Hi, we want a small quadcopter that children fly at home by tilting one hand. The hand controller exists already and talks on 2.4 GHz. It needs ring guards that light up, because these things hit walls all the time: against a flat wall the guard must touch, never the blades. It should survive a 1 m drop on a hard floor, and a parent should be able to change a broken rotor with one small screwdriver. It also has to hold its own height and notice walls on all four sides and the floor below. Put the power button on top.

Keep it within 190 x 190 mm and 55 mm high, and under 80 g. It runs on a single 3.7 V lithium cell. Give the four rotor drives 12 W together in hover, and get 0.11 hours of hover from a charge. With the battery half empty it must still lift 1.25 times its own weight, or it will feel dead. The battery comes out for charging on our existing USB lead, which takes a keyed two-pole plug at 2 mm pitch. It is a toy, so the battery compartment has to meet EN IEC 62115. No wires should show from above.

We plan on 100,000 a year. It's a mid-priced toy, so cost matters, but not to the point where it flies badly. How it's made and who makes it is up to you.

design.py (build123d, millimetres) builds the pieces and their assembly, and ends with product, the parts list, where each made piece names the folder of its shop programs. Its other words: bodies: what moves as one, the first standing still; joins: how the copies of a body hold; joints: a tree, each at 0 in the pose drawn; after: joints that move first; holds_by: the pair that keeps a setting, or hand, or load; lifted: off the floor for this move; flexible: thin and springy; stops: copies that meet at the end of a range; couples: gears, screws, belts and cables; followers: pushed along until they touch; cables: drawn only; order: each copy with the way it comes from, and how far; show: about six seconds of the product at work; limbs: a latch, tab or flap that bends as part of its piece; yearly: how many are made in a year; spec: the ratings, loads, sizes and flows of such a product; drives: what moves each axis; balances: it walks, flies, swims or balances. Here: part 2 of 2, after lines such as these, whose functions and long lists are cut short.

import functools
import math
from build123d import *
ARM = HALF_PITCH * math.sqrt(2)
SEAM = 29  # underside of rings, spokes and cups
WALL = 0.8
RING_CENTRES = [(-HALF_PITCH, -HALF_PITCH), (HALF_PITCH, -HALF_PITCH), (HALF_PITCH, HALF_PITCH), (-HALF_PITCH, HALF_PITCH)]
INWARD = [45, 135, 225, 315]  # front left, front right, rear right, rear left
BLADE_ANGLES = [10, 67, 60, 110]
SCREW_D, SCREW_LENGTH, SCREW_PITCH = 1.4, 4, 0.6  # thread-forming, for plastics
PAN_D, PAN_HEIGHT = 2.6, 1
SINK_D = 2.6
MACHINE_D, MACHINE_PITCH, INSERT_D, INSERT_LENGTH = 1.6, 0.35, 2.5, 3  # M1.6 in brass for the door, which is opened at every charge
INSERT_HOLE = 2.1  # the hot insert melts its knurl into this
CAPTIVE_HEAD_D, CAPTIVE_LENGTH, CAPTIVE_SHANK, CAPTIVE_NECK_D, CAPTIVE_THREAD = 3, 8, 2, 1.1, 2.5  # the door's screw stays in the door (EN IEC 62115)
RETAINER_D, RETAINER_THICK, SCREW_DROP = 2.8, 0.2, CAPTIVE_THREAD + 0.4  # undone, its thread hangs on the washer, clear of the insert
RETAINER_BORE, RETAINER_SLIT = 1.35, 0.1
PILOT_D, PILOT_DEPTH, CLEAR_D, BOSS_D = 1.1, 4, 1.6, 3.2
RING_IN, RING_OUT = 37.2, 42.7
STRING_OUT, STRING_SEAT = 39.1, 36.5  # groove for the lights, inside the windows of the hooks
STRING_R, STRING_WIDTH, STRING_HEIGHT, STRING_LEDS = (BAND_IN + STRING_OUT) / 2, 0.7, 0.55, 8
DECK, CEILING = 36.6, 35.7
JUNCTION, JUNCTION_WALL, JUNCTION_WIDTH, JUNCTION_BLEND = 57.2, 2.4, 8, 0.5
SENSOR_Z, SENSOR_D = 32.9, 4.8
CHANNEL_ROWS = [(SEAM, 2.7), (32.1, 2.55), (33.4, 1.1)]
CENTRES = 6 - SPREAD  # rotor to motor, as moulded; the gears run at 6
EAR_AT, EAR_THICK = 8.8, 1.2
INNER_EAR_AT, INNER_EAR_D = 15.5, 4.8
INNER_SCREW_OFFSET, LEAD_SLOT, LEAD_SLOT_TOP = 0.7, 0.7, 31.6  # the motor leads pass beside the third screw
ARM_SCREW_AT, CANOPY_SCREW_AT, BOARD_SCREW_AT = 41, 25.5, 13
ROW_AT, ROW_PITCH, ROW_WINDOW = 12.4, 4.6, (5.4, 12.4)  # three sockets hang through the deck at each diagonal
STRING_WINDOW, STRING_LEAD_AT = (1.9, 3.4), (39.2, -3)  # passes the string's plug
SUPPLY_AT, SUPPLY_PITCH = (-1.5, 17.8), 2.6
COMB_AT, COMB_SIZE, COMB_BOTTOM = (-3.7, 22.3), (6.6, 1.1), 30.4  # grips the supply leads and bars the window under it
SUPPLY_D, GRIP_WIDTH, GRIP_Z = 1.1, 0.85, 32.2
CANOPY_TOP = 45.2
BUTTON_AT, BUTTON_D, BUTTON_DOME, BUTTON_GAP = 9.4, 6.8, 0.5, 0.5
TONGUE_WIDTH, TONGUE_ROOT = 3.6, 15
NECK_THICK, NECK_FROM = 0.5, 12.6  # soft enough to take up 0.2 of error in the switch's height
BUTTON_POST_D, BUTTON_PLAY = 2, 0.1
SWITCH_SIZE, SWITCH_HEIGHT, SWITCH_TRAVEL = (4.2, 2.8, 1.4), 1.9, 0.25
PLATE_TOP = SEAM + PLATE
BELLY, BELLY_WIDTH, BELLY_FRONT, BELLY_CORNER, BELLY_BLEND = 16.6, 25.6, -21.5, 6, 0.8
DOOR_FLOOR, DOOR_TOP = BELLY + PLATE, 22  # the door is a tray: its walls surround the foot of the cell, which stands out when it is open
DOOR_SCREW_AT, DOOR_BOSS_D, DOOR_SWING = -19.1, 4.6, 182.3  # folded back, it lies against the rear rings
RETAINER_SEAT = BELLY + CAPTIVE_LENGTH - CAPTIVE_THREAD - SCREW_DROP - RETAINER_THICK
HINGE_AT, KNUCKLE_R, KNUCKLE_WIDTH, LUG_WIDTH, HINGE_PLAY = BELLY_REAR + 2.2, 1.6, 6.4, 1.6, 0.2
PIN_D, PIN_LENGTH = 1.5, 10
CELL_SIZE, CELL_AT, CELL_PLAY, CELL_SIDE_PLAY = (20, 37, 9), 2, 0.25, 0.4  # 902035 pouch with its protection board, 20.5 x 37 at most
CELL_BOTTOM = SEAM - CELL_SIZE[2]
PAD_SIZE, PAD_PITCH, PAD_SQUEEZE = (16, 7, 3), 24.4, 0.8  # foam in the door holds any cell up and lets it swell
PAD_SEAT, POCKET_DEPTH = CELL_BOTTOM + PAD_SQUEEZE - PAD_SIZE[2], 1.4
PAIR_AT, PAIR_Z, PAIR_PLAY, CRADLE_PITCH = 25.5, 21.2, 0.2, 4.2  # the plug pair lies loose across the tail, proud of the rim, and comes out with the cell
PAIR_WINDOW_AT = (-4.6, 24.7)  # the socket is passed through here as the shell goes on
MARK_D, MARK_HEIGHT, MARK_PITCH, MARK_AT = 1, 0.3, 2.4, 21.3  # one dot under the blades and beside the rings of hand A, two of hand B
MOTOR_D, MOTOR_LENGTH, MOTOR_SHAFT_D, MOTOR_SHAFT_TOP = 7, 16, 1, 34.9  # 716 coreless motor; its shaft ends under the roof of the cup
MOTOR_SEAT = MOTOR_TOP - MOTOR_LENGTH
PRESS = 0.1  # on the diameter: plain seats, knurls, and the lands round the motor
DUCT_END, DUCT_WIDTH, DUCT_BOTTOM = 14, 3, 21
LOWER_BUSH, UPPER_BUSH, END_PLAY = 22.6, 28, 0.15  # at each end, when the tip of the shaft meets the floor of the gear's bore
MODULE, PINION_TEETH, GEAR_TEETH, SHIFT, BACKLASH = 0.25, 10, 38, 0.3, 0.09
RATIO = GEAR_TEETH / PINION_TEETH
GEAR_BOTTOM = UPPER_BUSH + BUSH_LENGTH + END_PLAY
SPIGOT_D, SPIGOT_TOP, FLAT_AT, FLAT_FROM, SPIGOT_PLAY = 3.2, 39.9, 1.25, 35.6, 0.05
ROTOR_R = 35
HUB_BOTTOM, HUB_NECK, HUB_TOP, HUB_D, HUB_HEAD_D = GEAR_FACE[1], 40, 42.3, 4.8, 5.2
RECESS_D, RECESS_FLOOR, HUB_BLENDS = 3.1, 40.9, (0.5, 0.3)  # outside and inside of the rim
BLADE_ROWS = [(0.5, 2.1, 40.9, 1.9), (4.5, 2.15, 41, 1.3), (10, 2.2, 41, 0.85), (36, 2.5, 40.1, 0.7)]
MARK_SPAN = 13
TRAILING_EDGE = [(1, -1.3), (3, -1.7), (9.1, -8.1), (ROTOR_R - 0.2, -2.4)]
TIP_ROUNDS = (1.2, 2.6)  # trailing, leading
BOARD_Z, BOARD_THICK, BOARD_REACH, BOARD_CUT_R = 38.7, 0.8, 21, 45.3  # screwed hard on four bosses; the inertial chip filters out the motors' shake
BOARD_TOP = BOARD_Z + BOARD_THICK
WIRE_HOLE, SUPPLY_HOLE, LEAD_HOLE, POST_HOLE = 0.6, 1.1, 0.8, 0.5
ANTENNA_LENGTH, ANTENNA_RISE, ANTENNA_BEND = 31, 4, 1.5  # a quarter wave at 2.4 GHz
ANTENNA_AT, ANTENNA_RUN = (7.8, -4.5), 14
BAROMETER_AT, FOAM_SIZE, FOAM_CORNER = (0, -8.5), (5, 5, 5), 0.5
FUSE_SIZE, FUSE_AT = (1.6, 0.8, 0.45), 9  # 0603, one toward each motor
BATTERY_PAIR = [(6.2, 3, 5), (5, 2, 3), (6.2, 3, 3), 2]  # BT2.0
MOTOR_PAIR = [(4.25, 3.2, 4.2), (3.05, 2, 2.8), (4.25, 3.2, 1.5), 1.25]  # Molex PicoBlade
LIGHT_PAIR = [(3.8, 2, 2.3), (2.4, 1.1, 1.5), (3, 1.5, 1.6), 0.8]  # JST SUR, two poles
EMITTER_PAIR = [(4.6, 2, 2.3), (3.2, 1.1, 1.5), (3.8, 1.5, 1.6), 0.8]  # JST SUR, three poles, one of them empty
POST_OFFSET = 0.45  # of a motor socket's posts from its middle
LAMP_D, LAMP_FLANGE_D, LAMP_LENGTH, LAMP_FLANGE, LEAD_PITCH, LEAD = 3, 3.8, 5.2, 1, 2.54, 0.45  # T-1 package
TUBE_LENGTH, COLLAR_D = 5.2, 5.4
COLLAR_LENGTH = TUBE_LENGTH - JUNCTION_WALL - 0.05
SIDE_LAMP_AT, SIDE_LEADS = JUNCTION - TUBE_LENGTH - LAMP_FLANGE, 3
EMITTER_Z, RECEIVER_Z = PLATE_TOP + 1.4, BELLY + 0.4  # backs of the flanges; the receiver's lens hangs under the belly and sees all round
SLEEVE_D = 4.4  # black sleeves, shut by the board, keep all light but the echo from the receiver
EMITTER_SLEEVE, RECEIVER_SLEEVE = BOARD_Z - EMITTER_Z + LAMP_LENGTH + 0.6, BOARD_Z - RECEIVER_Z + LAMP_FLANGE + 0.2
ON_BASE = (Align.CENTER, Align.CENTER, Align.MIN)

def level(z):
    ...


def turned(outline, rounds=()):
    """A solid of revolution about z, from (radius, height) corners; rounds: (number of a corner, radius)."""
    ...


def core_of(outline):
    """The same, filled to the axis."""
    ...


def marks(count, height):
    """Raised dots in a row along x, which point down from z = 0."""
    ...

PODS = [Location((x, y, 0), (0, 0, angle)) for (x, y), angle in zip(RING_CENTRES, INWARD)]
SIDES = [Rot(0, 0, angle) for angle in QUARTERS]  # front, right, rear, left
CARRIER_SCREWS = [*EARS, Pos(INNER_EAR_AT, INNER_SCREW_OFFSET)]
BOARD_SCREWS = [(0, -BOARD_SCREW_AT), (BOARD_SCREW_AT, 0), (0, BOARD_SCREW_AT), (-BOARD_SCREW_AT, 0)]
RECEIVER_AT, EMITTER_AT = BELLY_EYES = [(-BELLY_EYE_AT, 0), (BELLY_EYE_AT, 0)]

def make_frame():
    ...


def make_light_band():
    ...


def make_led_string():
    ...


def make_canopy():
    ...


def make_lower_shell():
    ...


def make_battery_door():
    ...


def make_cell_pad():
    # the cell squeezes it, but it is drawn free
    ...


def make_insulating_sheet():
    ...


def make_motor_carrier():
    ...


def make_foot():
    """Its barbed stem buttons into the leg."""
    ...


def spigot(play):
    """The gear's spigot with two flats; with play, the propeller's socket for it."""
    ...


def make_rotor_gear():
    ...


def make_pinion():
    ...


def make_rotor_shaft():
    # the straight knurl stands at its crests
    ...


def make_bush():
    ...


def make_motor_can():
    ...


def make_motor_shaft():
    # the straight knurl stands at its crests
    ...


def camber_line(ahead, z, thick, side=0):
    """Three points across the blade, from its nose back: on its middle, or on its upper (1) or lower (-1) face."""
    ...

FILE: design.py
def blade():
    """A cambered plate with a round nose along +x, which swells toward the hub, cut to its plan."""
    with BuildPart() as part:
        for span, ahead, z, thick in BLADE_ROWS:
            upper, lower = camber_line(ahead, z, thick, 1), camber_line(ahead, z, thick, -1)
            with BuildSketch(Plane.YZ.offset(span)):
                with BuildLine():
                    ThreePointArc(*upper)
                    Line(upper[-1], lower[-1])
                    ThreePointArc(*lower)
                    ThreePointArc(lower[0], (ahead, z + 0.05), upper[0])
                make_face()
        loft(ruled=True)
        with BuildSketch(level(HUB_BOTTOM)) as plan:
            front = BLADE_ROWS[-1][1] + 0.1
            Polygon(*TRAILING_EDGE, (TRAILING_EDGE[-1][0], front), (TRAILING_EDGE[0][0], front), align=None)
            for corner, radius in zip([*TRAILING_EDGE[1:], (ROTOR_R, front)], (2, 0.8, *TIP_ROUNDS)):
                fillet(plan.vertices().sort_by_distance(corner)[0], radius)
        extrude(amount=HUB_TOP - HUB_BOTTOM, mode=Mode.INTERSECT)
    return part.part


@functools.cache
def propeller(dots):
    """Turns anticlockwise, seen from above."""
    y, z = camber_line(*BLADE_ROWS[2][1:])[1]
    with BuildPart() as part:
        add(core_of([(HUB_D / 2, HUB_BOTTOM), (HUB_D / 2 + 0.08, HUB_NECK - 0.3), (HUB_HEAD_D / 2, HUB_NECK), (HUB_HEAD_D / 2, HUB_TOP)]))
        fillet(part.edges().group_by(Axis.Z)[-1], HUB_BLENDS[0])
        with PolarLocations(0, 3):
            add(blade())
            with Locations((MARK_SPAN, y, z - 0.15)):
                add(marks(dots, MARK_HEIGHT + 0.4))
        add(spigot(SPIGOT_PLAY), mode=Mode.SUBTRACT)
        add(core_of([(CLEAR_D / 2, SPIGOT_TOP), (CLEAR_D / 2, RECESS_FLOOR), (RECESS_D / 2, RECESS_FLOOR), (RECESS_D / 2 + 0.05, HUB_TOP)]), mode=Mode.SUBTRACT)
        fillet(part.edges().group_by(Axis.Z)[-1].sort_by(SortBy.RADIUS)[0], HUB_BLENDS[1])
    return part.part


def make_propeller_a():
    """Turns anticlockwise."""
    with BuildPart() as part:
        add(propeller(1))
    return part.part


def make_propeller_b():
    """Turns clockwise."""
    with BuildPart() as part:
        add(mirror(propeller(2), about=Plane.XZ, mode=Mode.PRIVATE))
    return part.part


# ================================================================ electrics
def socket_row(side):
    """Where the sockets of one diagonal hang under the board, from the junction of that side on: emitter, motor and lights."""
    row = side * Rot(0, 0, -45) * Pos(ROW_AT, 0, BOARD_Z)
    return [row * Pos(0, -ROW_PITCH) * Rot(0, 0, 180), row * Rot(0, 0, -90), row * Pos(0, ROW_PITCH)]


SUPPLY_HOLES = [(SUPPLY_AT[0] + way * SUPPLY_PITCH / 2, SUPPLY_AT[1]) for way in (-1, 1)]
POSTS = [(way * MOTOR_PAIR[3] / 2, POST_OFFSET) for way in (1, -1)]
EMITTER_LEADS, RECEIVER_LEADS = [-LEAD_PITCH / 2, LEAD_PITCH / 2], [-1.5, 0, 1.5]


def make_flight_board():
    with BuildPart() as part:
        with BuildSketch():
            Rectangle(2 * BOARD_REACH, 2 * BOARD_REACH)
            with Locations(*RING_CENTRES):
                Circle(BOARD_CUT_R, mode=Mode.SUBTRACT)
            with Locations(*BOARD_SCREWS):
                Circle(CLEAR_D / 2, mode=Mode.SUBTRACT)
            with Locations(*[tuple((socket_row(side)[1] * Pos(*post)).position)[:2] for side in SIDES for post in POSTS]):
                Circle(POST_HOLE / 2, mode=Mode.SUBTRACT)
            with Locations(ANTENNA_AT):
                Circle(WIRE_HOLE / 2, mode=Mode.SUBTRACT)
            with Locations(*SUPPLY_HOLES):
                Circle(SUPPLY_HOLE / 2, mode=Mode.SUBTRACT)
            with Locations(*[(EMITTER_AT[0], y) for y in EMITTER_LEADS], *[(RECEIVER_AT[0], y) for y in RECEIVER_LEADS]):
                Circle(LEAD_HOLE / 2, mode=Mode.SUBTRACT)
        extrude(amount=BOARD_THICK)
    return part.part


def make_switch_body():
    with BuildPart() as part:
        Box(*SWITCH_SIZE, align=ON_BASE)
        add(core_of([(0.8, SWITCH_SIZE[2] - 0.5 - SWITCH_TRAVEL), (0.8, SWITCH_SIZE[2])]), mode=Mode.SUBTRACT)
    return part.part


def make_switch_plunger():
    with BuildPart() as part:
        add(core_of([(0.77, SWITCH_SIZE[2] - 0.5), (0.77, SWITCH_HEIGHT)]))
    return part.part


def make_motor_fuse():
    with BuildPart() as part:
        Box(*FUSE_SIZE, align=ON_BASE)
    return part.part


def make_antenna():
    """Insulated wire, bent over and round a corner to lie under the roof."""
    d = WIRE_HOLE - 0.1
    with BuildPart() as part:
        with BuildLine():
            rest = ANTENNA_LENGTH + BOARD_THICK - ANTENNA_RISE - ANTENNA_RUN
            FilletPolyline((0, 0, -0.3), (0, 0, ANTENNA_RISE), (-ANTENNA_RUN, 0, ANTENNA_RISE), (-ANTENNA_RUN, rest, ANTENNA_RISE), radius=ANTENNA_BEND)
        with BuildSketch(level(-0.3)):
            Circle(d / 2)
        sweep()
    return part.part


def make_barometer_foam():
    """Open cells and no adhesive: the canopy holds it on the barometer, whose port breathes through it."""
    # it gives way over the barometer but is drawn flat
    with BuildPart() as part:
        with BuildSketch():
            RectangleRounded(*FOAM_SIZE[:2], FOAM_CORNER)
        extrude(amount=FOAM_SIZE[2])
    return part.part


def make_lamp(leads, length):
    """A T-1 package that looks along +z, its flange on z = 0."""
    with BuildPart() as part:
        Cylinder(LAMP_D / 2, LAMP_LENGTH, align=ON_BASE)
        fillet(part.edges().group_by(Axis.Z)[-1], LAMP_D / 2 - 0.1)
        Cylinder(LAMP_FLANGE_D / 2, LAMP_FLANGE, align=ON_BASE)
        with BuildSketch():
            with Locations(*[(x, 0) for x in leads]):
                Rectangle(LEAD, LEAD)
        extrude(amount=-length)
    return part.part


def make_sleeve(length):
    """Hangs from z = 0, and grips the flange of a T-1 package."""
    with BuildPart() as part:
        with BuildSketch():
            Circle(SLEEVE_D / 2)
            Circle((LAMP_FLANGE_D - PRESS / 2) / 2, mode=Mode.SUBTRACT)
        extrude(amount=-length)
    return part.part


def make_sensor_tube():
    """Narrows the beam of a side emitter; its collar bears on the inside of the junction."""
    grip = (LAMP_D - PRESS) / 2
    with BuildPart() as part:
        add(turned([(grip + 0.2, 0), (COLLAR_D / 2, 0), (COLLAR_D / 2, COLLAR_LENGTH), (SENSOR_D / 2, COLLAR_LENGTH), (SENSOR_D / 2, TUBE_LENGTH - 0.15), (SENSOR_D / 2 - 0.1, TUBE_LENGTH),
                    (SENSOR_D / 2 - 0.7, TUBE_LENGTH), (grip, COLLAR_LENGTH), (grip, 0.3)]))
    return part.part


def make_cell():
    with BuildPart() as part:
        Box(*CELL_SIZE, align=ON_BASE)
        fillet(part.edges().filter_by(Axis.Y), 2)
    return part.part


def make_socket(pair, posts=()):
    """Its back is on z = 0 and its mouth looks down."""
    # sockets and plugs are drawn as their housings, without contacts
    size, nose, _, _ = pair
    with BuildPart() as part:
        with Locations((0, 0, -size[2])):
            Box(*size, align=ON_BASE)
            Box(*nose, align=ON_BASE, mode=Mode.SUBTRACT)
            with Locations((nose[0] / 2, nose[1] / 2)):  # key
                Box(nose[1] / 3, nose[1] / 3, nose[2], align=ON_BASE)
        for post in posts:
            with Locations(post):
                Cylinder(POST_HOLE / 2 - 0.05, BOARD_THICK + 1, align=ON_BASE)
    return part.part


def make_plug(pair):
    """As it sits in its socket."""
    size, nose, body, _ = pair
    with BuildPart() as part:
        with Locations((0, 0, -size[2])):
            Box(nose[0] + 0.04, nose[1] + 0.04, nose[2], align=ON_BASE)
            with Locations((nose[0] / 2, nose[1] / 2)):  # key
                Box(nose[1] / 3 + 0.1, nose[1] / 3 + 0.1, nose[2], align=ON_BASE, mode=Mode.SUBTRACT)
            Box(*body, align=(Align.CENTER, Align.CENTER, Align.MAX))
    return part.part


# ================================================================ fasteners
def cross_head(outline, d=SCREW_D, length=SCREW_LENGTH):
    """A screw from the outline above its thread, with a point and a cross recess."""
    top = outline[-1][1]
    with BuildPart() as part:
        add(core_of([(d / 2 - 0.3, -length), (d / 2, 0.4 - length), *outline]))
        with BuildSketch(level(top)):
            Rectangle(1.6, 0.4)
            Rectangle(0.4, 1.6)
        extrude(amount=-0.45, mode=Mode.SUBTRACT)
    return part.part


def make_pan_screw():
    return cross_head([(SCREW_D / 2, 0), (PAN_D / 2, 0), (PAN_D / 2, PAN_HEIGHT - 0.4), (PAN_D / 2 - 0.4, PAN_HEIGHT)])


def make_countersunk_screw():
    return cross_head([(SCREW_D / 2, (SCREW_D - SINK_D) / 2), (SINK_D / 2, 0)])


def make_door_screw():
    """Captive: threaded only at its tip, with a neck on which the washer rides."""
    shank, neck, shoulder = MACHINE_D / 2, CAPTIVE_NECK_D / 2, CAPTIVE_THREAD - CAPTIVE_LENGTH
    return cross_head([(shank, shoulder), (neck, shoulder), (neck, -CAPTIVE_SHANK - 0.2), (shank, -CAPTIVE_SHANK), (shank, shank - CAPTIVE_HEAD_D / 2), (CAPTIVE_HEAD_D / 2, 0)],
                      MACHINE_D, CAPTIVE_LENGTH)


def make_retaining_washer():
    """Slit through, it springs over the thread and closes round the neck; the door's bore then holds it shut."""
    with BuildPart() as part:
        with BuildSketch():
            Circle(RETAINER_D / 2)
            Circle(RETAINER_BORE / 2, mode=Mode.SUBTRACT)
            Rectangle(RETAINER_D, RETAINER_SLIT, align=(Align.MIN, Align.CENTER), mode=Mode.SUBTRACT)
        extrude(amount=RETAINER_THICK)
    return part.part


def make_door_insert():
    # its knurl lies melted into the boss, and it is drawn at the roots
    with BuildPart() as part:
        Cylinder((INSERT_HOLE + PRESS) / 2, INSERT_LENGTH, align=ON_BASE)
        chamfer(part.edges().group_by(Axis.Z)[-1], 0.15)
        Cylinder(MACHINE_D / 2, INSERT_LENGTH, align=ON_BASE, mode=Mode.SUBTRACT)
    return part.part


def make_hinge_pin():
    # the knurl at the end that goes in last stands at its crests
    r, crest = PIN_D / 2, (PIN_D + PRESS) / 2
    with BuildPart() as part:
        add(core_of([(r - 0.2, 0), (r, 0.3), (r, PIN_LENGTH - LUG_WIDTH), (crest, PIN_LENGTH - LUG_WIDTH + 0.2), (crest, PIN_LENGTH)]))
    return part.part


# ================================================================ places
UPSIDE_DOWN = Rot(180, 0, 0)
ROTORS = [Location((x, y, 0), (0, 0, angle)) for (x, y), angle in zip(RING_CENTRES, BLADE_ANGLES)]
MOTORS = [pod * Pos(CENTRES, 0) for pod in PODS]
PINIONS = [motor * Rot(0, 0, 180 + 180 / PINION_TEETH - RATIO * (angle - inward)) for motor, angle, inward in zip(MOTORS, BLADE_ANGLES, INWARD)]
EMITTER_SOCKETS, MOTOR_SOCKETS, LIGHT_SOCKETS = ([socket_row(SIDES[k - back])[n] for k in range(4)] for n, back in enumerate((0, 1, 1)))
PAIR = Pos((BATTERY_PAIR[0][2] + BATTERY_PAIR[2][2]) / 2, PAIR_AT, PAIR_Z) * Rot(0, 90, 90)
OUTWARD = [side * Pos(0, 0, SENSOR_Z) * Rot(90, 0, 0) for side in SIDES]
FUSES = [pod * Pos(ARM - FUSE_AT, 0, BOARD_TOP) for pod in PODS]

if __name__ == "__main__":
    carrier, foot, bush, gear, pinion, shaft = make_motor_carrier(), make_foot(), make_bush(), make_rotor_gear(), make_pinion(), make_rotor_shaft()
    can, spindle, propeller_a, propeller_b = make_motor_can(), make_motor_shaft(), make_propeller_a(), make_propeller_b()
    band, string, tube, emitter = make_light_band(), make_led_string(), make_sensor_tube(), make_lamp(EMITTER_LEADS, SIDE_LEADS)
    pan, sunk, pad, fuse = make_pan_screw(), make_countersunk_screw(), make_cell_pad(), make_motor_fuse()
    motor_socket, light_socket, emitter_socket = make_socket(MOTOR_PAIR, POSTS), make_socket(LIGHT_PAIR), make_socket(EMITTER_PAIR)
    motor_plug, light_plug, emitter_plug = make_plug(MOTOR_PAIR), make_plug(LIGHT_PAIR), make_plug(EMITTER_PAIR)
    lead_ends = BOARD_TOP + 0.5
    assembly = Compound(children=[
        Location() * make_frame(),  # Frame-1
        Location() * make_canopy(),  # Canopy-1
        Location() * make_lower_shell(),  # Lower shell-1
        Location() * make_battery_door(),  # Battery door-1
        *[pod * band for pod in PODS],  # Light band
        *[pod * string for pod in PODS],  # LED string
        *[pod * carrier for pod in PODS],  # Motor carrier
        *[motor * foot for motor in MOTORS],  # Foot
        *[pod * Pos(0, 0, z) * bush for z in (LOWER_BUSH, UPPER_BUSH) for pod in PODS],  # Bush
        *[motor * can for motor in MOTORS[::2]],  # Motor CW
        *[motor * can for motor in MOTORS[1::2]],  # Motor CCW
        *[place * spindle for place in PINIONS[::2]],  # Motor CW rotor
        *[place * spindle for place in PINIONS[1::2]],  # Motor CCW rotor
        *[place * pinion for place in PINIONS],  # Pinion
        *[rotor * gear for rotor in ROTORS],  # Rotor gear
        *[rotor * shaft for rotor in ROTORS],  # Rotor shaft
        ROTORS[0] * propeller_a,  # Red propeller A-1
        ROTORS[1] * propeller_b,  # Red propeller B-1
        ROTORS[2] * propeller_a,  # Black propeller A-1
        ROTORS[3] * propeller_b,  # Black propeller B-1
        *[rotor * Pos(0, 0, RECESS_FLOOR) * pan for rotor in ROTORS],  # Propeller screw
        *[pod * ear * Pos(0, 0, SEAM - EAR_THICK) * UPSIDE_DOWN * sunk for pod in PODS for ear in CARRIER_SCREWS],  # Carrier screw
        *[side * Pos(0, -at, SEAM) * UPSIDE_DOWN * pan for at in (CANOPY_SCREW_AT, ARM_SCREW_AT) for side in SIDES],  # Shell screw
        *[Pos(x, y, BOARD_TOP) * pan for x, y in BOARD_SCREWS],  # Board screw
        Pos(0, DOOR_SCREW_AT, BELLY) * UPSIDE_DOWN * make_door_screw(),  # Door screw-1
        Pos(0, DOOR_SCREW_AT, RETAINER_SEAT) * make_retaining_washer(),  # Retaining washer-1
        Pos(0, DOOR_SCREW_AT, DOOR_TOP) * make_door_insert(),  # Door insert-1
        Location((-PIN_LENGTH / 2, HINGE_AT, DOOR_TOP), (0, 90, 0)) * make_hinge_pin(),  # Hinge pin-1
        *[place * Pos(0, 0, JUNCTION - TUBE_LENGTH) * tube for place in OUTWARD],  # Sensor tube
        *[place * Pos(0, 0, SIDE_LAMP_AT) * emitter for place in OUTWARD],  # Side emitter
        Location((*EMITTER_AT, EMITTER_Z), (180, 0, 90)) * make_lamp(EMITTER_LEADS, lead_ends - EMITTER_Z),  # Belly emitter-1

        Location((*RECEIVER_AT, RECEIVER_Z), (180, 0, 90)) * make_lamp(RECEIVER_LEADS, lead_ends - RECEIVER_Z),  # Infrared receiver-1
        Pos(*EMITTER_AT, BOARD_Z) * make_sleeve(EMITTER_SLEEVE),  # Emitter sleeve-1
        Pos(*RECEIVER_AT, BOARD_Z) * make_sleeve(RECEIVER_SLEEVE),  # Receiver sleeve-1
        Pos(0, 0, BOARD_Z) * make_flight_board(),  # Flight board-1
        *[place * motor_socket for place in MOTOR_SOCKETS],  # Motor socket
        *[place * light_socket for place in LIGHT_SOCKETS],  # Light socket
        *[place * emitter_socket for place in EMITTER_SOCKETS],  # Emitter socket
        *[place * motor_plug for place in MOTOR_SOCKETS],  # Motor plug
        *[place * light_plug for place in LIGHT_SOCKETS],  # Light plug
        *[place * emitter_plug for place in EMITTER_SOCKETS],  # Emitter plug
        Pos(0, BUTTON_AT, BOARD_TOP) * make_switch_body(),  # Power switch-1
        Pos(0, BUTTON_AT, BOARD_TOP) * make_switch_plunger(),  # Switch plunger-1
        *[place * fuse for place in FUSES],  # Motor fuse
        Pos(*ANTENNA_AT, BOARD_Z) * make_antenna(),  # Antenna-1
        Pos(*BAROMETER_AT, CANOPY_TOP - WALL - FOAM_SIZE[2]) * make_barometer_foam(),  # Barometer foam-1
        Pos(0, 0, PLATE_TOP) * make_insulating_sheet(),  # Insulating sheet-1
        Pos(0, CELL_AT, CELL_BOTTOM) * make_cell(),  # Cell-1
        *[Pos(0, y, PAD_SEAT) * pad for y in (-PAD_PITCH / 2, PAD_PITCH / 2)],  # Cell pad
        PAIR * make_socket(BATTERY_PAIR),  # Battery socket-1
        PAIR * make_plug(BATTERY_PAIR),  # Battery plug-1
    ])

# ================================================================ product
RED, BLACK = "#d8402a plastic", "black plastic"
UP, DOWN = [0, 0, 1], [0, 0, -1]
CORNERS = ["front left", "front right", "rear right", "rear left"]
PROPELLERS = ["Red propeller A-1", "Red propeller B-1", "Black propeller A-1", "Black propeller B-1"]
CANS = ["Motor CW-1", "Motor CCW-1", "Motor CW-2", "Motor CCW-2"]
SPINDLES = ["Motor CW rotor-1", "Motor CCW rotor-1", "Motor CW rotor-2", "Motor CCW rotor-2"]
FOUR = range(4)
MOTOR = "716 coreless DC motor 3.7 V 2 A, 19000 rpm/V, knurled shaft"
SWITCH = "tactile switch KMR231G, 3 N, 32 V 50 mA"
EMITTER = "infrared LED 3 mm 940 nm 20 mA"
SLEEVE = "black infrared-tight PVC sleeving 3.75 x 4.4"
KINDS = ["Motor", "Light", "Emitter"]  # of the board's sockets and their plugs


def moulded(folder, material, finish):
    return {"folder": folder, "material": material, "finish": finish}


def screw(head, start=0):
    return {"bought": f"{head} cross-recess screw for plastics 1.4 x 4", "material": "steel", "finish": "nickel", "grams": 0.06,
            "threads": [{"male": True, "d": SCREW_D, "pitch": -SCREW_PITCH, "from": [0, 0, start], "to": [0, 0, -SCREW_LENGTH]}]}


def connector(name, grams):
    return {"bought": name, "material": "PA6", "finish": "white plastic", "grams": grams}


def copies(name, count):
    return [f"{name}-{k + 1}" for k in range(count)]


def point(place, x=0, y=0, z=0):
    return [round(v, 3) for v in (place * Pos(x, y, z)).position]


def lead(d, colour, place, way):
    """A wire through (point, direction) pairs that are given at a place."""
    turn = Location((0, 0, 0), tuple(place.orientation))
    return {"d": d, "finish": f"{colour} plastic", "through": [["frame", point(place, *at), point(turn, *Vector(heading).normalized())] for at, heading in way]}


def into_plug(place, socket, pair, offset):
    """The last point of a lead that is given at a place: up into the back of a plug, offset along its row of poles."""
    return tuple((place.inverse() * socket * Pos(offset, 0, -pair[0][2] - pair[2][2])).position), UP


def motor_lead(k, pole):
    """From the foot of the can up the duct, through the slot beside the screw, along the inner spoke and up into its plug."""
    y, row, ahead = (0.33, -0.33)[pole], ARM - ROW_AT, (1, 0, 0)
    end, rise = into_plug(PODS[k], MOTOR_SOCKETS[k], MOTOR_PAIR, POSTS[pole][0]), CENTRES + MOTOR_D / 2 + 0.7
    bend, slot = 1.9 + 0.7 * pole, (LEAD_SLOT - CHANNEL_ROWS[0][1]) / 2
    enter, z = INNER_EAR_AT - SCREW_D, SEAM - 0.5 + bend
    colour = (("red", "blue"), ("white", "black"))[k % 2][pole]
    return lead(0.6, colour, PODS[k], [((CENTRES, y, MOTOR_SEAT), DOWN), (((CENTRES + rise) / 2, y, MOTOR_SEAT - 2.1), ahead), ((rise, y, MOTOR_SEAT), UP), ((rise, y, DUCT_BOTTOM), UP),
                                       ((enter - bend, -0.5, z - bend), UP), ((enter, slot, z), ahead), ((INNER_EAR_AT + 2, slot, z), ahead), ((RING_IN + 2, y, SEAM + 2), ahead),
                                       ((row - 2.2, end[0][1], PLATE_TOP + 0.9), ahead), end])


def light_lead(k, pole):
    """From the string down through its window, across and up into its plug."""
    x, y = STRING_R, STRING_LEAD_AT[1] + (0.6, -0.6)[pole]
    end = into_plug(PODS[k], LIGHT_SOCKETS[k], LIGHT_PAIR, (pole - 0.5) * LIGHT_PAIR[3])
    return lead(0.4, ("red", "black")[pole], PODS[k], [((x, y, STRING_SEAT), DOWN), (((x + end[0][0]) / 2, (y + end[0][1]) / 2, PLATE_TOP + 1.2 + 0.5 * pole), (1, 0, 0)), end])


def emitter_lead(k, pole):
    """From a side emitter along its junction, past the bosses and up into its plug; at the rear it goes round the comb."""
    rear, ahead, low = k == 2, (0, 1, 0), PLATE_TOP + 1.5
    x = (BOSS_D / 2 + 0.75) * (-1 if rear else 1) + 0.6 * (pole - 0.5)
    end = into_plug(SIDES[k], EMITTER_SOCKETS[k], EMITTER_PAIR, -pole * EMITTER_PAIR[3])
    way = [((EMITTER_LEADS[pole], SIDE_LEADS - SIDE_LAMP_AT, SENSOR_Z), ahead), *[((x, -at, SENSOR_Z), ahead) for at in (ARM_SCREW_AT, CANOPY_SCREW_AT)]]
    if rear:
        way.append(((x, 1 - COMB_AT[1], low), ahead))
    return lead(0.4, ("red", "black")[pole], SIDES[k], [*way, ((end[0][0] - 0.5, end[0][1] - 3.2, low), (0.3, 1, 0)), end])


def supply_leads(pole):
    """Plug to cell, and socket to board through the comb. Each folds back over the pair, and lets it come 15 mm out of the bay."""
    way, colour = (-1, 1)[pole], ("red", "black")[pole]
    end, y, (hole, at) = PAIR.position.X, PAIR_AT + way * BATTERY_PAIR[3] / 2, SUPPLY_HOLES[pole]
    turn, lane, top = end + 3.1, PAIR_AT - 1.1 + way * 0.6, SEAM - 1.7
    left, right, ahead = (-1, 0, 0), (1, 0, 0), (0, -1, 0)
    slot, drop = COMB_AT[0] + way * SUPPLY_PITCH / 2, PAIR_WINDOW_AT[0] + 0.4
    return [lead(SUPPLY_D, colour, Location(), [((-end, y, PAIR_Z), left), ((-turn, lane, PAIR_Z + 2.6), UP), ((-end, lane, top - 1.3), right), ((end - 1.2, lane, top - 1.9), right),
                                                ((end + 1.4 + way * 0.8, CELL_AT + CELL_SIZE[1] / 2, top - 1.9), ahead)]),
            lead(SUPPLY_D, colour, Location(), [((end, y, PAIR_Z), right), ((turn, lane, PAIR_Z + 3), UP), ((end, lane + 0.6, top), left), ((drop + 3, lane + 1.6, top), left),
                                                ((drop, lane + 1.8, PLATE_TOP), UP), ((slot, COMB_AT[1], GRIP_Z), ahead), ((hole, at, CEILING), UP), ((hole, at, BOARD_Z), UP)])]


def drive_steps(k):
    n = k + 1
    return [{"group": f"motor {n}", "steps": [{"put": [CANS[k], SPINDLES[k]]}, {"put": [f"Pinion-{n}"], "from": UP, "travel": 8}]},
            {"group": f"drive {n}", "steps": [
                {"put": [f"Motor carrier-{n}"]},
                {"put": [f"Bush-{n}"], "from": DOWN, "travel": 25},
                {"put": [f"Bush-{n + 4}"], "from": UP, "travel": 6},
                {"put": [f"@motor {n}"], "from": UP, "travel": 20},
                {"put": [f"Rotor shaft-{n}"], "from": DOWN, "travel": 35},
                {"put": [f"Rotor gear-{n}"], "from": UP, "travel": 8},
                {"put": [f"Foot-{n}"], "from": DOWN, "travel": 6}]},
            {"put": [f"@drive {n}"], "from": DOWN, "travel": 15}]


def sensor_steps(k):
    n, inward = k + 1, point(SIDES[k], y=1)
    return [{"group": f"sensor {n}", "steps": [{"put": [f"Sensor tube-{n}"]}, {"put": [f"Side emitter-{n}"], "from": inward, "travel": 6}]},
            {"put": [f"@sensor {n}"], "path": [point(SIDES[k], y=JUNCTION_WALL + 0.4), [0, 0, -12]]}]


def spin(turns):
    """Turns of each rotor, in its own sense."""
    return {f"{corner} rotor": 360 * count * (-1) ** k for k, (corner, count) in enumerate(zip(CORNERS, turns))}


SCREW_OUT = round(360 * SCREW_DROP / MACHINE_PITCH)
BUTTON_SWING = round(math.degrees((BUTTON_PLAY + SWITCH_TRAVEL) / (TONGUE_ROOT - BUTTON_AT)), 2)

product = {
    "name": "Hand-motion toy quadcopter with lit ring guards",
    "yearly": 100000,
    "balances": True,
    "pieces": {
        "Frame": moulded("frame", "PP", RED),
        "Canopy": moulded("canopy", "PP", RED),
        "Lower shell": moulded("lower_shell", "PP", RED),
        "Battery door": moulded("battery_door", "PP", RED),
        "Motor carrier": moulded("motor_carrier", "PP", RED),
        "Light band": moulded("light_band", "PP", "white plastic"),  # natural, so that it glows
        "Foot": moulded("foot", "rubber EPDM", "black rubber"),
        "Pinion": moulded("pinion", "acetal (POM)", "white plastic"),
        "Rotor gear": moulded("rotor_gear", "acetal (POM)", "white plastic"),
        "Red propeller A": moulded("propeller_a", "PP", RED),
        "Black propeller A": moulded("propeller_a", "PP", BLACK),
        "Red propeller B": moulded("propeller_b", "PP", RED),
        "Black propeller B": moulded("propeller_b", "PP", BLACK),
        "Sensor tube": moulded("sensor_tube", "PP", BLACK),
        "Rotor shaft": {"folder": "rotor_shaft", "material": "bolt steel 23MnB4", "finish": "nickel"},
        "Flight board": {"folder": "flight_board", "material": "FR4", "finish": "green plastic"},
        "Barometer foam": {"folder": "barometer_foam", "material": "foam", "finish": "black rubber"},
        "Cell pad": {"folder": "cell_pad", "material": "foam", "finish": "black rubber"},
        "Insulating sheet": {"folder": "insulating_sheet", "material": "PET", "finish": BLACK},
        "Motor CW": {"bought": f"{MOTOR}, clockwise", "material": "steel", "finish": "nickel", "grams": 2.7},
        "Motor CW rotor": {"bought": f"{MOTOR}, clockwise", "material": "steel", "finish": "steel", "grams": 0.11},
        "Motor CCW": {"bought": f"{MOTOR}, anticlockwise", "material": "steel", "finish": "nickel", "grams": 2.7},
        "Motor CCW rotor": {"bought": f"{MOTOR}, anticlockwise", "material": "steel", "finish": "steel", "grams": 0.11},
        "Bush": {"bought": "oil-filled sintered bronze bush 1.5 x 3 x 2", "material": "sintered bronze", "finish": "bronze", "grams": 0.07},
        "LED string": {"bought": "flexible LED string, 8 x 0402 white, 3 V 40 mA", "material": "polyimide", "finish": "white plastic", "grams": 0.15},
        "Side emitter": {"bought": EMITTER, "material": "epoxy", "finish": BLACK, "grams": 0.08},
        "Belly emitter": {"bought": EMITTER, "material": "epoxy", "finish": BLACK, "grams": 0.08},
        "Infrared receiver": {"bought": "infrared receiver 38 kHz, 3 mm round, wide angle, 2.5 to 5.5 V 1 mA", "material": "epoxy", "finish": BLACK, "grams": 0.1},
        "Power switch": {"bought": SWITCH, "material": "steel", "finish": "steel", "grams": 0.02},
        "Switch plunger": {"bought": SWITCH, "material": "PA6", "finish": BLACK, "grams": 0.005},
        "Motor fuse": {"bought": "fast chip fuse 0603, 1.5 A, 0.05 ohm", "material": "epoxy", "finish": "white plastic", "grams": 0.002},
        "Emitter sleeve": {"bought": f"{SLEEVE}, cut to {EMITTER_SLEEVE:.1f}", "material": "PVC", "finish": BLACK, "grams": 0.07},
        "Receiver sleeve": {"bought": f"{SLEEVE}, cut to {RECEIVER_SLEEVE:.1f}", "material": "PVC", "finish": BLACK, "grams": 0.12},
        "Antenna": {"bought": "insulated solid wire 30 AWG, 32 mm", "material": "copper", "finish": "white plastic", "grams": 0.02},
        "Cell": {"bought": "lithium-polymer cell 902035, 3.7 V 430 mAh 30 C, 37 long with protection circuit and thermistor", "material": "aluminium laminate", "finish": "aluminium", "grams": 11.5},
        "Battery socket": connector("keyed in-line battery socket, 2 poles at 2 mm, 9 A", 0.25),
        "Battery plug": connector("keyed in-line battery plug, 2 poles at 2 mm, 9 A", 0.25),
        "Motor socket": connector("keyed board socket Molex 53047-0210, 2 poles at 1.25 mm, 2 A", 0.06),
        "Motor plug": connector("keyed plug Molex 51021-0200, 2 poles at 1.25 mm, 2 A", 0.04),
        "Light socket": connector("keyed board socket JST BM02B-SURS, 2 poles at 0.8 mm, 0.5 A", 0.025),
        "Light plug": connector("keyed plug JST 02SUR, 2 poles at 0.8 mm, 0.5 A", 0.015),
        "Emitter socket": connector("keyed board socket JST BM03B-SURS, 3 poles at 0.8 mm, 0.5 A", 0.03),
        "Emitter plug": connector("keyed plug JST 03SUR, 3 poles at 0.8 mm, 0.5 A", 0.02),
        "Propeller screw": screw("pan head"),
        "Shell screw": screw("pan head"),
        "Board screw": screw("pan head"),
        "Carrier screw": screw("countersunk", (SCREW_D - SINK_D) / 2),
        "Door screw": {"bought": "captive countersunk cross-recess screw M1.6 x 8, necked, 2.5 of thread", "material": "steel", "finish": "nickel", "grams": 0.11,
                       "threads": [{"male": True, "d": MACHINE_D, "pitch": MACHINE_PITCH, "from": [0, 0, CAPTIVE_THREAD - CAPTIVE_LENGTH], "to": [0, 0, -CAPTIVE_LENGTH]}]},
        "Retaining washer": {"bought": "slit nylon retaining washer for captive M1.6 screws, 1.35 x 2.8 x 0.2", "material": "PA6", "finish": BLACK, "grams": 0.001, "flexible": True},
        "Door insert": {"bought": "knurled brass heat-set insert M1.6 x 3, 2.5 across", "material": "brass", "finish": "brass", "grams": 0.06,
                        "threads": [{"male": False, "d": MACHINE_D, "pitch": MACHINE_PITCH, "from": [0, 0, 0], "to": [0, 0, INSERT_LENGTH]}]},
        "Hinge pin": {"bought": "knurled hinge pin 1.5 x 10", "material": "stainless steel", "finish": "steel", "grams": 0.14},
    },
    "bodies": {
        "frame": ["Frame-1"],
        **{f"{CORNERS[k]} rotor": [PROPELLERS[k], f"Rotor gear-{k + 1}", f"Rotor shaft-{k + 1}", f"Propeller screw-{k + 1}"] for k in FOUR},
        **{f"{CORNERS[k]} motor": [SPINDLES[k], f"Pinion-{k + 1}"] for k in FOUR},
        "door": ["Battery door-1", "Retaining washer-1", *copies("Cell pad", 2)],
        "door screw": ["Door screw-1"],
        "plunger": ["Switch plunger-1"],
    },
    "joins": [
        *[[band, "Frame-1", "snap"] for band in copies("Light band", 4)],
        *[[tube, "Frame-1", "press"] for tube in copies("Sensor tube", 4)],
        *[[f"Side emitter-{k + 1}", f"Sensor tube-{k + 1}", "press"] for k in FOUR],
        *[[piece, f"Motor carrier-{k + 1}", "press"] for k in FOUR for piece in (f"Bush-{k + 1}", f"Bush-{k + 5}", CANS[k])],
        *[[f"Foot-{k + 1}", f"Motor carrier-{k + 1}", "snap"] for k in FOUR],
        *[[f"Pinion-{k + 1}", SPINDLES[k], "press"] for k in FOUR],
        *[[f"Rotor gear-{k + 1}", f"Rotor shaft-{k + 1}", "press"] for k in FOUR],
        *[[piece, "Lower shell-1", "press"] for piece in ("Hinge pin-1", "Insulating sheet-1")],
        ["Door insert-1", "Lower shell-1", "press"],  # melted in hot
        ["Battery plug-1", "Battery socket-1", "press"],  # held by its spring contacts, and parted by hand at every charge
        *[[f"{kind} plug-{k + 1}", f"{kind} socket-{k + 1}", "press"] for kind in KINDS for k in FOUR],  # held by their friction locks
        *[[f"{kind} socket-{k + 1}", "Flight board-1", "solder"] for kind in KINDS for k in FOUR],
        *[[piece, "Battery door-1", "press"] for piece in ("Retaining washer-1", *copies("Cell pad", 2))],
        *[[piece, "Flight board-1", "solder"] for piece in ("Belly emitter-1", "Infrared receiver-1", "Power switch-1", "Antenna-1", *copies("Motor fuse", 4))],
        ["Emitter sleeve-1", "Belly emitter-1", "press"],
        ["Receiver sleeve-1", "Infrared receiver-1", "press"],
        ["Barometer foam-1", "Canopy-1", "press"],
    ],
    "joints": [
        *[{"name": f"{corner} rotor", "type": "hinge", "on": "frame", "moves": f"{corner} rotor", "at": point(pod, z=GEAR_BOTTOM), "axis": UP} for corner, pod in zip(CORNERS, PODS)],
        *[{"name": f"{corner} motor", "type": "hinge", "on": "frame", "moves": f"{corner} motor", "at": point(motor, z=SEAM), "axis": UP} for corner, motor in zip(CORNERS, MOTORS)],
        {"name": "door screw", "type": "screw", "on": "door", "moves": "door screw", "at": [0, DOOR_SCREW_AT, BELLY], "axis": UP, "pitch": MACHINE_PITCH, "range": [-SCREW_OUT, 0]},
        {"name": "door", "type": "hinge", "on": "frame", "moves": "door", "at": [0, HINGE_AT, DOOR_TOP], "axis": [1, 0, 0], "range": [0, DOOR_SWING],
         "after": {"door screw": -SCREW_OUT}, "holds_by": ["Door screw-1", "Battery door-1"], "lifted": True},
        {"name": "switch", "type": "slide", "on": "frame", "moves": "plunger", "at": [0, BUTTON_AT, BOARD_TOP + SWITCH_HEIGHT], "axis": DOWN, "range": [0, SWITCH_TRAVEL]},
    ],
    "limbs": [{"name": "button", "of": "Canopy-1", "at": [0, TONGUE_ROOT, CANOPY_TOP - NECK_THICK / 2], "axis": [1, 0, 0], "range": [0, BUTTON_SWING],
               "box": [[-BUTTON_D / 2 - 0.2, BUTTON_AT - BUTTON_D / 2 - 0.2, BOARD_TOP], [BUTTON_D / 2 + 0.2, TONGUE_ROOT - 0.1, CANOPY_TOP + 1]]}],
    "followers": [{"joint": "switch", "between": ["Switch plunger-1", "button"], "toward": -1}],
    "stops": [{"joint": "door", "at": DOOR_SWING, "between": ["Battery door-1", "Frame-1"]},
              {"joint": "door screw", "at": -SCREW_OUT, "between": ["Door screw-1", "Retaining washer-1"]}],
    "couples": [{"follows": f"{CORNERS[k]} motor", "drive": f"{CORNERS[k]} rotor", "ratio": -RATIO, "between": [f"Pinion-{k + 1}", f"Rotor gear-{k + 1}"]} for k in FOUR],
    # 0.5 mN m/A through 3.8:1 at 90 %; winding 0.58 ohm, MOSFET, shunt, plug and leads 0.12, fuse 0.05, cell with its protection and plug 0.08.
    # A rotor lifts 17 g at 10,000 rpm and takes 1.6 mN m. Hover at 73 g, leads included: 10,360 rpm, 1.72 mN m, 1.0 A a motor, 6.7 minutes.
    # Full drive, with the cell's sag: charged, 12,600 rpm, 2.5 mN m, 1.5 A and 1.5 times the weight; half spent, 11,630 rpm and 1.26 times.
    "drives": [{"joint": f"{CORNERS[k]} rotor", "by": [CANS[k], SPINDLES[k]], "rated": 0.0017, "peak": 0.0025, "speed": 75600} for k in FOUR],
    # Rails: VBAT, 3.7 V from the cell (12.9 A) through the keyed plug and 24 AWG leads to J1, 3.4 A in hover and 6.2 A at most;
    #        2.8 V from regulator U5, 0.1 A, for controller, inertial chip, barometer, radio and infrared.
    # Motors: VBAT, fast 1.5 A fuses F1 to F4, sockets J21 to J24, low-side MOSFETs Q1 to Q4 (5.7 A, 30 A pulsed) with flyback diodes, 28 AWG pairs in the inner spokes.
    #   A stopped motor would take 5.1 A. The controller reads a 20 milliohm shunt under each MOSFET in every pulse, holds each motor
    #   to the 2 A of its plug, and stops all four when one has drawn the current of a blocked rotor for 0.2 s.
    # Light strings: VBAT through a resistor each, MOSFET Q5, sockets J11 to J14, 32 AWG pairs, 40 mA each.
    # Side emitters: a controller pin and a resistor each, sockets D6 to D9, 32 AWG pairs in the junctions, 15 mA each.
    # Belly emitter, receiver and button are soldered to the board. The button enables U5 and the controller holds it on. Pressed for a second,
    # which no knock does, it stops the motors and drops the 2.8 V rail: pull-downs hold the gates off, and under 10 uA flow. No brakes, encoders or fans.
    "cables": [
        *[wire(k, pole) for wire in (motor_lead, light_lead, emitter_lead) for k in FOUR for pole in (0, 1)],
        *supply_leads(0), *supply_leads(1),
    ],
    "order": [
        {"put": ["Frame-1"]},
        {"put": copies("LED string", 4), "from": UP, "travel": 5},
        {"put": copies("Light band", 4), "from": UP, "travel": 10},
        *[step for k in FOUR for step in sensor_steps(k)],
        *[step for k in FOUR for step in drive_steps(k)],
        {"put": copies("Carrier screw", 12), "from": DOWN, "travel": 30},
        {"group": "board", "steps": [
            {"put": ["Flight board-1"]},
            {"put": ["Power switch-1", "Switch plunger-1", *copies("Motor fuse", 4)], "from": UP, "travel": 4},
            {"put": [socket for kind in KINDS for socket in copies(f"{kind} socket", 4)], "from": DOWN, "travel": 4},
            {"put": ["Belly emitter-1", "Infrared receiver-1"], "from": DOWN, "travel": 4},
            {"put": ["Emitter sleeve-1", "Receiver sleeve-1"], "from": DOWN, "travel": 30},
            {"put": ["Antenna-1"], "from": UP, "travel": 4}]},
        {"put": ["@board"], "from": UP, "travel": 30},
        {"put": copies("Board screw", 4), "from": UP, "travel": 8},
        {"put": [plug for kind in KINDS for plug in copies(f"{kind} plug", 4)], "from": DOWN, "travel": 12},  # each comes on the leads of its motor, string or emitter
        {"group": "hood", "steps": [{"put": ["Canopy-1"]}, {"put": ["Barometer foam-1"], "from": DOWN, "travel": 15}]},
        {"put": ["@hood"], "from": UP, "travel": 15},
        {"group": "belly", "steps": [
            {"put": ["Lower shell-1"]},
            {"put": ["Insulating sheet-1"], "from": UP, "travel": 5},
            {"put": ["Door insert-1"], "from": DOWN, "travel": 6}]},
        {"put": ["@belly"], "from": DOWN, "travel": 35},
        {"put": copies("Shell screw", 8), "from": DOWN, "travel": 20},
        {"put": ["Cell-1"], "from": DOWN, "travel": 15},
        {"group": "plug pair", "steps": [{"put": ["Battery socket-1"]}, {"put": ["Battery plug-1"], "from": [-1, 0, 0], "travel": 5}]},
        {"put": ["@plug pair"], "from": DOWN, "travel": 16},  # the socket hangs from the board and the lower shell is passed over it
        {"group": "hatch", "steps": [
            {"put": ["Battery door-1"]},
            {"put": ["Door screw-1"], "from": DOWN, "travel": 10},
            {"put": ["Retaining washer-1", *copies("Cell pad", 2)], "from": UP, "travel": 8}]},
        {"put": ["@hatch"], "from": DOWN, "travel": 14},
        {"put": ["Hinge pin-1"], "from": [1, 0, 0], "travel": 16},
        {"put": PROPELLERS, "from": UP, "travel": 12},
        {"put": copies("Propeller screw", 4), "from": UP, "travel": 8},
    ],
    "show": [
        {"move": {"button": BUTTON_SWING}, "seconds": 0.3},
        {"move": {"button": 0}, "light": True, "seconds": 0.3},
        {"move": spin([1, 1, 1, 1]), "seconds": 1.2},
        {"move": spin([5, 5, 5, 5]), "seconds": 1.6, "steady": True},  # climb
        {"move": spin([8, 8, 9, 9]), "seconds": 1.3, "steady": True},  # nose down: the rear pair runs faster
        {"move": spin([12, 11, 13, 12]), "seconds": 1.3, "steady": True},  # yaw: one diagonal runs faster
    ],
    "spec": {"size": [170, 170, None], "grams": 73, "volts": 3.7, "watts": 12, "run_hours": 0.11},
}
